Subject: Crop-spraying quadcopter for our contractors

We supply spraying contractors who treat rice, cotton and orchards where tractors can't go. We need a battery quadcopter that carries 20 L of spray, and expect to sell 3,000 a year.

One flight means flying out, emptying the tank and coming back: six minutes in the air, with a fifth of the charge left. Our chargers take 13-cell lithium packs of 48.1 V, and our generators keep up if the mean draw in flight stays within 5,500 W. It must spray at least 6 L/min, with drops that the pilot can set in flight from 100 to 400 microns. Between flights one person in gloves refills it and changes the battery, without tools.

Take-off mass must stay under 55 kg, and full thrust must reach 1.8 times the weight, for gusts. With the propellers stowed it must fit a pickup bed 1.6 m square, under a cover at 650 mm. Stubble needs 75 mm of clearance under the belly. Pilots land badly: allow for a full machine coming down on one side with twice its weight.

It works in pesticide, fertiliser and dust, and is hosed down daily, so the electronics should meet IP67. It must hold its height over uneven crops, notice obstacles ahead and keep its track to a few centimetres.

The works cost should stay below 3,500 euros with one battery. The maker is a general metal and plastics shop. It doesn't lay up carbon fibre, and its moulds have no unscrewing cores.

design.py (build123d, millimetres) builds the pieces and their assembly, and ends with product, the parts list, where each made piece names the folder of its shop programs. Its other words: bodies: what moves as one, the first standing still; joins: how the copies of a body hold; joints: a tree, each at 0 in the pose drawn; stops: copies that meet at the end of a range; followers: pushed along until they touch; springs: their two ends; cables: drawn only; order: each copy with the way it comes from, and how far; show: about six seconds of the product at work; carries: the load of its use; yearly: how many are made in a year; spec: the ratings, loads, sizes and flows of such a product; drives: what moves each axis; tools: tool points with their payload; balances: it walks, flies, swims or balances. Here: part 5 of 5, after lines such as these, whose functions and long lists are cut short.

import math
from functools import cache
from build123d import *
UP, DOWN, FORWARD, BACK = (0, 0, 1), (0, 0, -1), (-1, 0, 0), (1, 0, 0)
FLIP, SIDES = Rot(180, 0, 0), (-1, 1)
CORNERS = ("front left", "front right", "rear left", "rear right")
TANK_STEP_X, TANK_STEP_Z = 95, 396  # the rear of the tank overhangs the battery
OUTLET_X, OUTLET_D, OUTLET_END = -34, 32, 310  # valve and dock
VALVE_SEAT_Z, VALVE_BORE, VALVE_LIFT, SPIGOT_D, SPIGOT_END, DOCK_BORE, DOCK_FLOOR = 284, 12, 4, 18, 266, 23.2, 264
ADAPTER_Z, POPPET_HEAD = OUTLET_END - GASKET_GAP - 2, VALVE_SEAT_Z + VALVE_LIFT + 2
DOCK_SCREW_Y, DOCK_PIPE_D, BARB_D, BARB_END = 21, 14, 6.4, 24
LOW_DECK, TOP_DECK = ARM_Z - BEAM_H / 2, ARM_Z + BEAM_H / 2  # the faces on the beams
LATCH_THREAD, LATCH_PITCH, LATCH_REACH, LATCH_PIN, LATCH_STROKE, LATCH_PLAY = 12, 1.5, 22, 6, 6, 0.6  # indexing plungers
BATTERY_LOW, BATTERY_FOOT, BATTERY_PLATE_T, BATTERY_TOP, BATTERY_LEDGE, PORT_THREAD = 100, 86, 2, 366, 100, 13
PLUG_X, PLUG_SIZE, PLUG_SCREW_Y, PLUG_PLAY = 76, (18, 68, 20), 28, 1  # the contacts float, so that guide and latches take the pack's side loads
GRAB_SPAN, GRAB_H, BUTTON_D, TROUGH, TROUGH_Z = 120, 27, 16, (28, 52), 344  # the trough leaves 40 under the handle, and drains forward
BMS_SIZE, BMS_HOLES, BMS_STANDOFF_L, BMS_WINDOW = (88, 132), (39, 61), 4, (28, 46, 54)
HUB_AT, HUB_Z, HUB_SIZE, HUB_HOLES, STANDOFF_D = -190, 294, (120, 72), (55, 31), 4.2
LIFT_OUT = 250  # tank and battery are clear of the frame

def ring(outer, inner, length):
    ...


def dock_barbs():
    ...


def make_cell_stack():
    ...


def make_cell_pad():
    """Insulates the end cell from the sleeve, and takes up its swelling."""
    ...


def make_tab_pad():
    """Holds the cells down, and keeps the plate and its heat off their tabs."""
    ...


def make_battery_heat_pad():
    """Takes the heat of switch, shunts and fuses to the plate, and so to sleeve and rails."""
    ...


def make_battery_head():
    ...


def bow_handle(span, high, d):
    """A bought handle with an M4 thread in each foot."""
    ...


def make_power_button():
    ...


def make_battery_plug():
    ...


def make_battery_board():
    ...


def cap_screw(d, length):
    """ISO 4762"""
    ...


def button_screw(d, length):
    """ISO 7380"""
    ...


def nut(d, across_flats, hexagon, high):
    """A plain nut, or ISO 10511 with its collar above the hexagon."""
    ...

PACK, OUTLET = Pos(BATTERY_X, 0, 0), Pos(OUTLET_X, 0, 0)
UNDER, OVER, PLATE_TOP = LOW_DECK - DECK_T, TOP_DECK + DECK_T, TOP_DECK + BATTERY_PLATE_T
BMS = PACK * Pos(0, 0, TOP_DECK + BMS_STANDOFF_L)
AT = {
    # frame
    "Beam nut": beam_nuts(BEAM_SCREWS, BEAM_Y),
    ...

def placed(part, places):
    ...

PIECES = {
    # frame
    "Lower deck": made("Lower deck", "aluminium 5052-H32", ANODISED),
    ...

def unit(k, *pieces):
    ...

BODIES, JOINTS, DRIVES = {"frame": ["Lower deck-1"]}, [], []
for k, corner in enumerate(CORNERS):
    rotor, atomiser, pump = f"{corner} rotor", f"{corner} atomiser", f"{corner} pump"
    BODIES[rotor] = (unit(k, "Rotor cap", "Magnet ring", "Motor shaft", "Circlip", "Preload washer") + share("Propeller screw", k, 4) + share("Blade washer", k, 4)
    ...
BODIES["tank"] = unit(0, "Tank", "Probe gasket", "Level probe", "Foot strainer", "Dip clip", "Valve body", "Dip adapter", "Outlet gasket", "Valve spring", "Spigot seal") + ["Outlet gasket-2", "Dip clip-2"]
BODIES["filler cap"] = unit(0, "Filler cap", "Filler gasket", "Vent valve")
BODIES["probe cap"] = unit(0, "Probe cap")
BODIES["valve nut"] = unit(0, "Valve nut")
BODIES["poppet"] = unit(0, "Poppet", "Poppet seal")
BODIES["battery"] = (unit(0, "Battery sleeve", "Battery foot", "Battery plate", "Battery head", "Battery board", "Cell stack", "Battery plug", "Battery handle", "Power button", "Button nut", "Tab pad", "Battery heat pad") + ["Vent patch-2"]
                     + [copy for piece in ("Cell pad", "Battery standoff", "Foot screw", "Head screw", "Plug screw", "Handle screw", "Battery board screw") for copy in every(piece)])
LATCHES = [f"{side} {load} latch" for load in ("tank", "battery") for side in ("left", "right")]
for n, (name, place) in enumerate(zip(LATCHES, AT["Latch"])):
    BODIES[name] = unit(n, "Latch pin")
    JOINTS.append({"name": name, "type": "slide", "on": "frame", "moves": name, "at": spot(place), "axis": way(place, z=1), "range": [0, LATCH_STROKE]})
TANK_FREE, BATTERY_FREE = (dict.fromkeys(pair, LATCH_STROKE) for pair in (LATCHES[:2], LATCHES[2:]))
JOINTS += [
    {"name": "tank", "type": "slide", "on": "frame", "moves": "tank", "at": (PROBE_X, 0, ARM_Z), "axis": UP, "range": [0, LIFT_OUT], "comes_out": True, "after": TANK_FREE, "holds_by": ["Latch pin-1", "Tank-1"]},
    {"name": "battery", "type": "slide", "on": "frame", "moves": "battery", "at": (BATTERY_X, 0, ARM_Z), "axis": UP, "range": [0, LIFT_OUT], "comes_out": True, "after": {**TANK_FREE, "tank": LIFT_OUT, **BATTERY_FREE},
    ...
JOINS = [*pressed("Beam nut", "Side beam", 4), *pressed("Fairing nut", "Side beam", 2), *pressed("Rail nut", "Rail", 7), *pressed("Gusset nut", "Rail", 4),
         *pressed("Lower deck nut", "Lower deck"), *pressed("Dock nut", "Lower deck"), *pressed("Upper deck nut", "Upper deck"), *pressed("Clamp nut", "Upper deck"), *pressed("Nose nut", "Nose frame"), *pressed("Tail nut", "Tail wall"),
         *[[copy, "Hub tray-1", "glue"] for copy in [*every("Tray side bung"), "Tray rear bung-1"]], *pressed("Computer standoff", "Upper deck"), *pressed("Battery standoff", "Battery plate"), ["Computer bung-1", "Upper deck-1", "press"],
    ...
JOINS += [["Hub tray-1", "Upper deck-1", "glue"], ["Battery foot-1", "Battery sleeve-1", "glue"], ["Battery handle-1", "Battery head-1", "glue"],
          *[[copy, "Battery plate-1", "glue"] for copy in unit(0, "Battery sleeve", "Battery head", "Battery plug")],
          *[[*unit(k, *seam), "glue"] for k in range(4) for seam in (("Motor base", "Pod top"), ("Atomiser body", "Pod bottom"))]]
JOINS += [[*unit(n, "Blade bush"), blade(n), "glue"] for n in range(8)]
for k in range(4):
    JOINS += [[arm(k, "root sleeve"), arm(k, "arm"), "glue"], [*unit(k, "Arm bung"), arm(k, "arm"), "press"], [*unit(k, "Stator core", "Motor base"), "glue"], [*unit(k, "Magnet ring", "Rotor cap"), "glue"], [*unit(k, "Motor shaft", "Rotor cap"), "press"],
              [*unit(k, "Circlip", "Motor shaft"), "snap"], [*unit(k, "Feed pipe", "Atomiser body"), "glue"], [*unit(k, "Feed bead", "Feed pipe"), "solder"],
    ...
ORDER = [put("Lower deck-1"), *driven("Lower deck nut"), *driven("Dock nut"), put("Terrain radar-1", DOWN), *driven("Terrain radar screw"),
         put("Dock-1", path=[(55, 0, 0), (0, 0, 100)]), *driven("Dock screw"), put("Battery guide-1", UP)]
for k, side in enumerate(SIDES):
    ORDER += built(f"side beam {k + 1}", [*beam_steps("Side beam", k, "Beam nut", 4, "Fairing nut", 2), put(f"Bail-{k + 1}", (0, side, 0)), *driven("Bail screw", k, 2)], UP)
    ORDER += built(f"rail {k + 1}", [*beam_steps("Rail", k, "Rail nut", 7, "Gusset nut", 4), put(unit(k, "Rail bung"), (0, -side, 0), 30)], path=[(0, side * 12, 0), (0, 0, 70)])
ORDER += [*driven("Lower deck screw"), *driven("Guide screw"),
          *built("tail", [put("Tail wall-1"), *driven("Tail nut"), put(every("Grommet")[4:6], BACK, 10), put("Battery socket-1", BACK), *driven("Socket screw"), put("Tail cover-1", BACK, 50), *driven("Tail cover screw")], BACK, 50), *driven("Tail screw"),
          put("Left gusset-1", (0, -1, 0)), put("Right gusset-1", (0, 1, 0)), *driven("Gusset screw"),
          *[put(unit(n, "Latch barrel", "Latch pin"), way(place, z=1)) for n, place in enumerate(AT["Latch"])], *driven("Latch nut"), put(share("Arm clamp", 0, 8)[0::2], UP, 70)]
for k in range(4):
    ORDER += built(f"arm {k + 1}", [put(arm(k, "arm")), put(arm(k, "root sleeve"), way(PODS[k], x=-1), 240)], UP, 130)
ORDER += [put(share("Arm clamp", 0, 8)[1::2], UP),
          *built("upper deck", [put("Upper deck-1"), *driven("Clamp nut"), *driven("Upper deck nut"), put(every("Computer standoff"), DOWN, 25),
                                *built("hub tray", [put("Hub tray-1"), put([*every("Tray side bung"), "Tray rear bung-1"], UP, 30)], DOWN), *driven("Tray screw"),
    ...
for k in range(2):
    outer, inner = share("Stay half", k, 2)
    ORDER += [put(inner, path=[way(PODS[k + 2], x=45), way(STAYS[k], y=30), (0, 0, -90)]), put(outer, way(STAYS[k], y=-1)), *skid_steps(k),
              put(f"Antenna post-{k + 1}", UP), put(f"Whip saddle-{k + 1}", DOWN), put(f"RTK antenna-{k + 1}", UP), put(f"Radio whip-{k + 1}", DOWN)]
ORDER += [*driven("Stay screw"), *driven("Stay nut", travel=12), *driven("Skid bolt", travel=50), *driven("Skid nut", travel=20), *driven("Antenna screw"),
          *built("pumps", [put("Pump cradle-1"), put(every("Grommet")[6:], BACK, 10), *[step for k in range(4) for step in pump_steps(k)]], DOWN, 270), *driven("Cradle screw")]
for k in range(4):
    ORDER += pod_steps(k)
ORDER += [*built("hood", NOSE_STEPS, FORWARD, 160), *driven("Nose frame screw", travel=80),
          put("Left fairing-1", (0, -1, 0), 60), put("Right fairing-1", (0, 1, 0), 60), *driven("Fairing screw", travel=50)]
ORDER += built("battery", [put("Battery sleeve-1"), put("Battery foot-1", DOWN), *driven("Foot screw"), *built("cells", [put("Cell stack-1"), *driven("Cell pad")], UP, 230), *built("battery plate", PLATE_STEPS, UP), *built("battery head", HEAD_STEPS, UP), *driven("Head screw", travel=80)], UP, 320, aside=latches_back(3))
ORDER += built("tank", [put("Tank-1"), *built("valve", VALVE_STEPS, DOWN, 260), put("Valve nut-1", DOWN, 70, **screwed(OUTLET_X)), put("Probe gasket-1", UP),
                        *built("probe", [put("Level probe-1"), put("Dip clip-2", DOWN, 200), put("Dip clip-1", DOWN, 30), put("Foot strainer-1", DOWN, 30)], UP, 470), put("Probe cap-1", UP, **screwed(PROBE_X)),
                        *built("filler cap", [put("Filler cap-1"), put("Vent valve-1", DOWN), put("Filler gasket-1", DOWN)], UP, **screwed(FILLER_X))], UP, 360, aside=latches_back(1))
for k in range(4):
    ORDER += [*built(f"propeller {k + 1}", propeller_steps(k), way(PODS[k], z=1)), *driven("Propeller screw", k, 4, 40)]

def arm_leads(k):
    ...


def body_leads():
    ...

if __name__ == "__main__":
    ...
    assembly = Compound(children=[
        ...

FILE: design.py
        PACK * make_battery_head(),  # Battery head-1
        BMS * make_battery_board(),  # Battery board-1
        PACK * Pos(0, 0, BATTERY_LOW) * make_cell_stack(),  # Cell stack-1
        *placed(make_cell_pad(), AT["Cell pad"]),  # Cell pad
        PACK * Pos(0, 0, TOP_DECK) * FLIP * make_tab_pad(),  # Tab pad-1
        PACK * Pos(0, 0, PLATE_TOP) * make_battery_heat_pad(),  # Battery heat pad-1
        PACK * Pos(PLUG_X, 0, TOP_DECK) * make_battery_plug(),  # Battery plug-1
        PACK * Pos(0, 0, BATTERY_TOP) * bow_handle(GRAB_SPAN, GRAB_H, 9),  # Battery handle-1
        PACK * Pos(PLUG_X, 0, BATTERY_TOP) * make_power_button(),  # Power button-1
        *placed(nut(BUTTON_D, 19, 2.5, 2.5), AT["Button nut"]),  # Button nut
        *placed(ring(STANDOFF_D, 3, BMS_STANDOFF_L), AT["Battery standoff"]),  # Battery standoff
        *placed(cap_screw(4, 12), AT["Foot screw"]),  # Foot screw
        *placed(cap_screw(4, 16), AT["Head screw"]),  # Head screw
        *placed(button_screw(3, 8), AT["Plug screw"]),  # Plug screw
        *placed(button_screw(4, 10), AT["Handle screw"]),  # Handle screw
        *placed(button_screw(3, 6), AT["Battery board screw"]),  # Battery board screw
    ])

product = {
    "name": "2020 crop-spraying quadcopter",
    "yearly": 3000,
    "pieces": PIECES,
    "bodies": BODIES,
    "joins": JOINS,
    "joints": JOINTS,
    "stops": [{"joint": "tank", "at": 0, "between": ["Tank-1", "Tank pad-1"]}, {"joint": "battery", "at": 0, "between": ["Battery plate-1", "Rail-1"]},
              {"joint": "poppet", "at": -VALVE_LIFT, "between": ["Poppet seal-1", "Valve body-1"]},
              *[{"joint": name, "at": at, "between": unit(n, "Latch pin", "Latch barrel")} for n, name in enumerate(LATCHES) for at in (0, LATCH_STROKE)]],
    "followers": [{"joint": "poppet", "between": ["Poppet-1", "Dock-1"], "toward": -1}],
    "springs": [{"copy": "Valve spring-1", "from": ["poppet", (OUTLET_X, 0, POPPET_HEAD + 2)], "to": ["tank", (OUTLET_X, 0, ADAPTER_Z)]}],
    "drives": DRIVES,
    "tools": [{"on": "Tank-1", "at": (0, 0, TANK_STEP_Z), "payload_kg": 20}],
    "balances": True,
    # 48.1 V, 120 A in loaded hover and 340 A for 10 s: cell stack > battery board (three 125 A fuses side by side) > 16 mm2 braids > plug and socket > 16 mm2 pair in the rails > ring lugs on the hub board.
    # The battery's button opens its switch, and so stops every drive: no other conductor joins the cells' minus to the aircraft, for the pack's CAN pair is isolated.
    # 48.1 V, 29 A in loaded hover and 85 A for 10 s, behind an 80 A fuse: hub board > 6 mm2 pair in each arm, with ring lugs > speed controller > three 6 mm2 phase leads, with bullet plugs > rotor motor (no sensors, no brake).
    # Each speed controller measures its phase current, holds it to 94 A, and trips at 115 A or when its bridge is hot.
    # 48.1 V, each behind a 3 A fuse: atomiser motors, 1.9 A (lead from each speed controller), and pump motors, 1 A (lead from the hub board); their drivers are built in, and take PWM.
    # 12 V, 0.8 A of the converter's 1 A: hub board > link lead > flight board > both radars. Each speed controller makes its own 12 V, for its gate drivers and lamps.
    # Signals: battery board > socket > hub board; hub board > lead in each arm (throttle, speed, disc); two RTK antennas, fed through their coax, and two radio whips > coax in the rear arms > flight board. The level probe reports by radio.
    # Liquid: sump > strainer > dip hose > poppet valve > dock > four pumps > 8 x 6 hose in each arm > feed pipe > feed ring > disc.
    "cables": [*body_leads(), *[cable for k in range(4) for cable in arm_leads(k)]],
    "order": ORDER,
    "show": [{"move": {f"{corner} rotor": 720 for corner in CORNERS}, "seconds": 2},
             {"move": {f"{corner} {axis}": angle for corner in CORNERS for axis, angle in (("rotor", 2880), ("atomiser", 5040), ("pump", 720))}, "seconds": 3, "steady": True},
             {"move": TANK_FREE, "seconds": 0.3}, {"move": {"tank": LIFT_OUT}, "seconds": 1}, {"move": {"tank": 0}, "seconds": 1}, {"move": dict.fromkeys(TANK_FREE, 0), "seconds": 0.3}],
    "carries": [{"on": ["Tank-1"], "newtons": 200}],
    "spec": {"grams": 26620,
             "size": [None, None, 552], "volts": 48.1, "watts": 5500,
             "loads": [{"on": f"Rotor cap-{k}", "newtons": 240, "way": UP} for k in (1, 3)],  # peak thrust, twice the take-off weight
             "flows": [{"of": "water", "bar": 0.1, "in": (OUTLET_X, 0, ADAPTER_Z + 26), "out": (OUTLET_X, side * (BARB_END - 2), z), "open": {"poppet": 0}, "shut": {"poppet": -VALVE_LIFT}, "bore": 3}
                       for _, z in dock_barbs() for side in SIDES]},
}
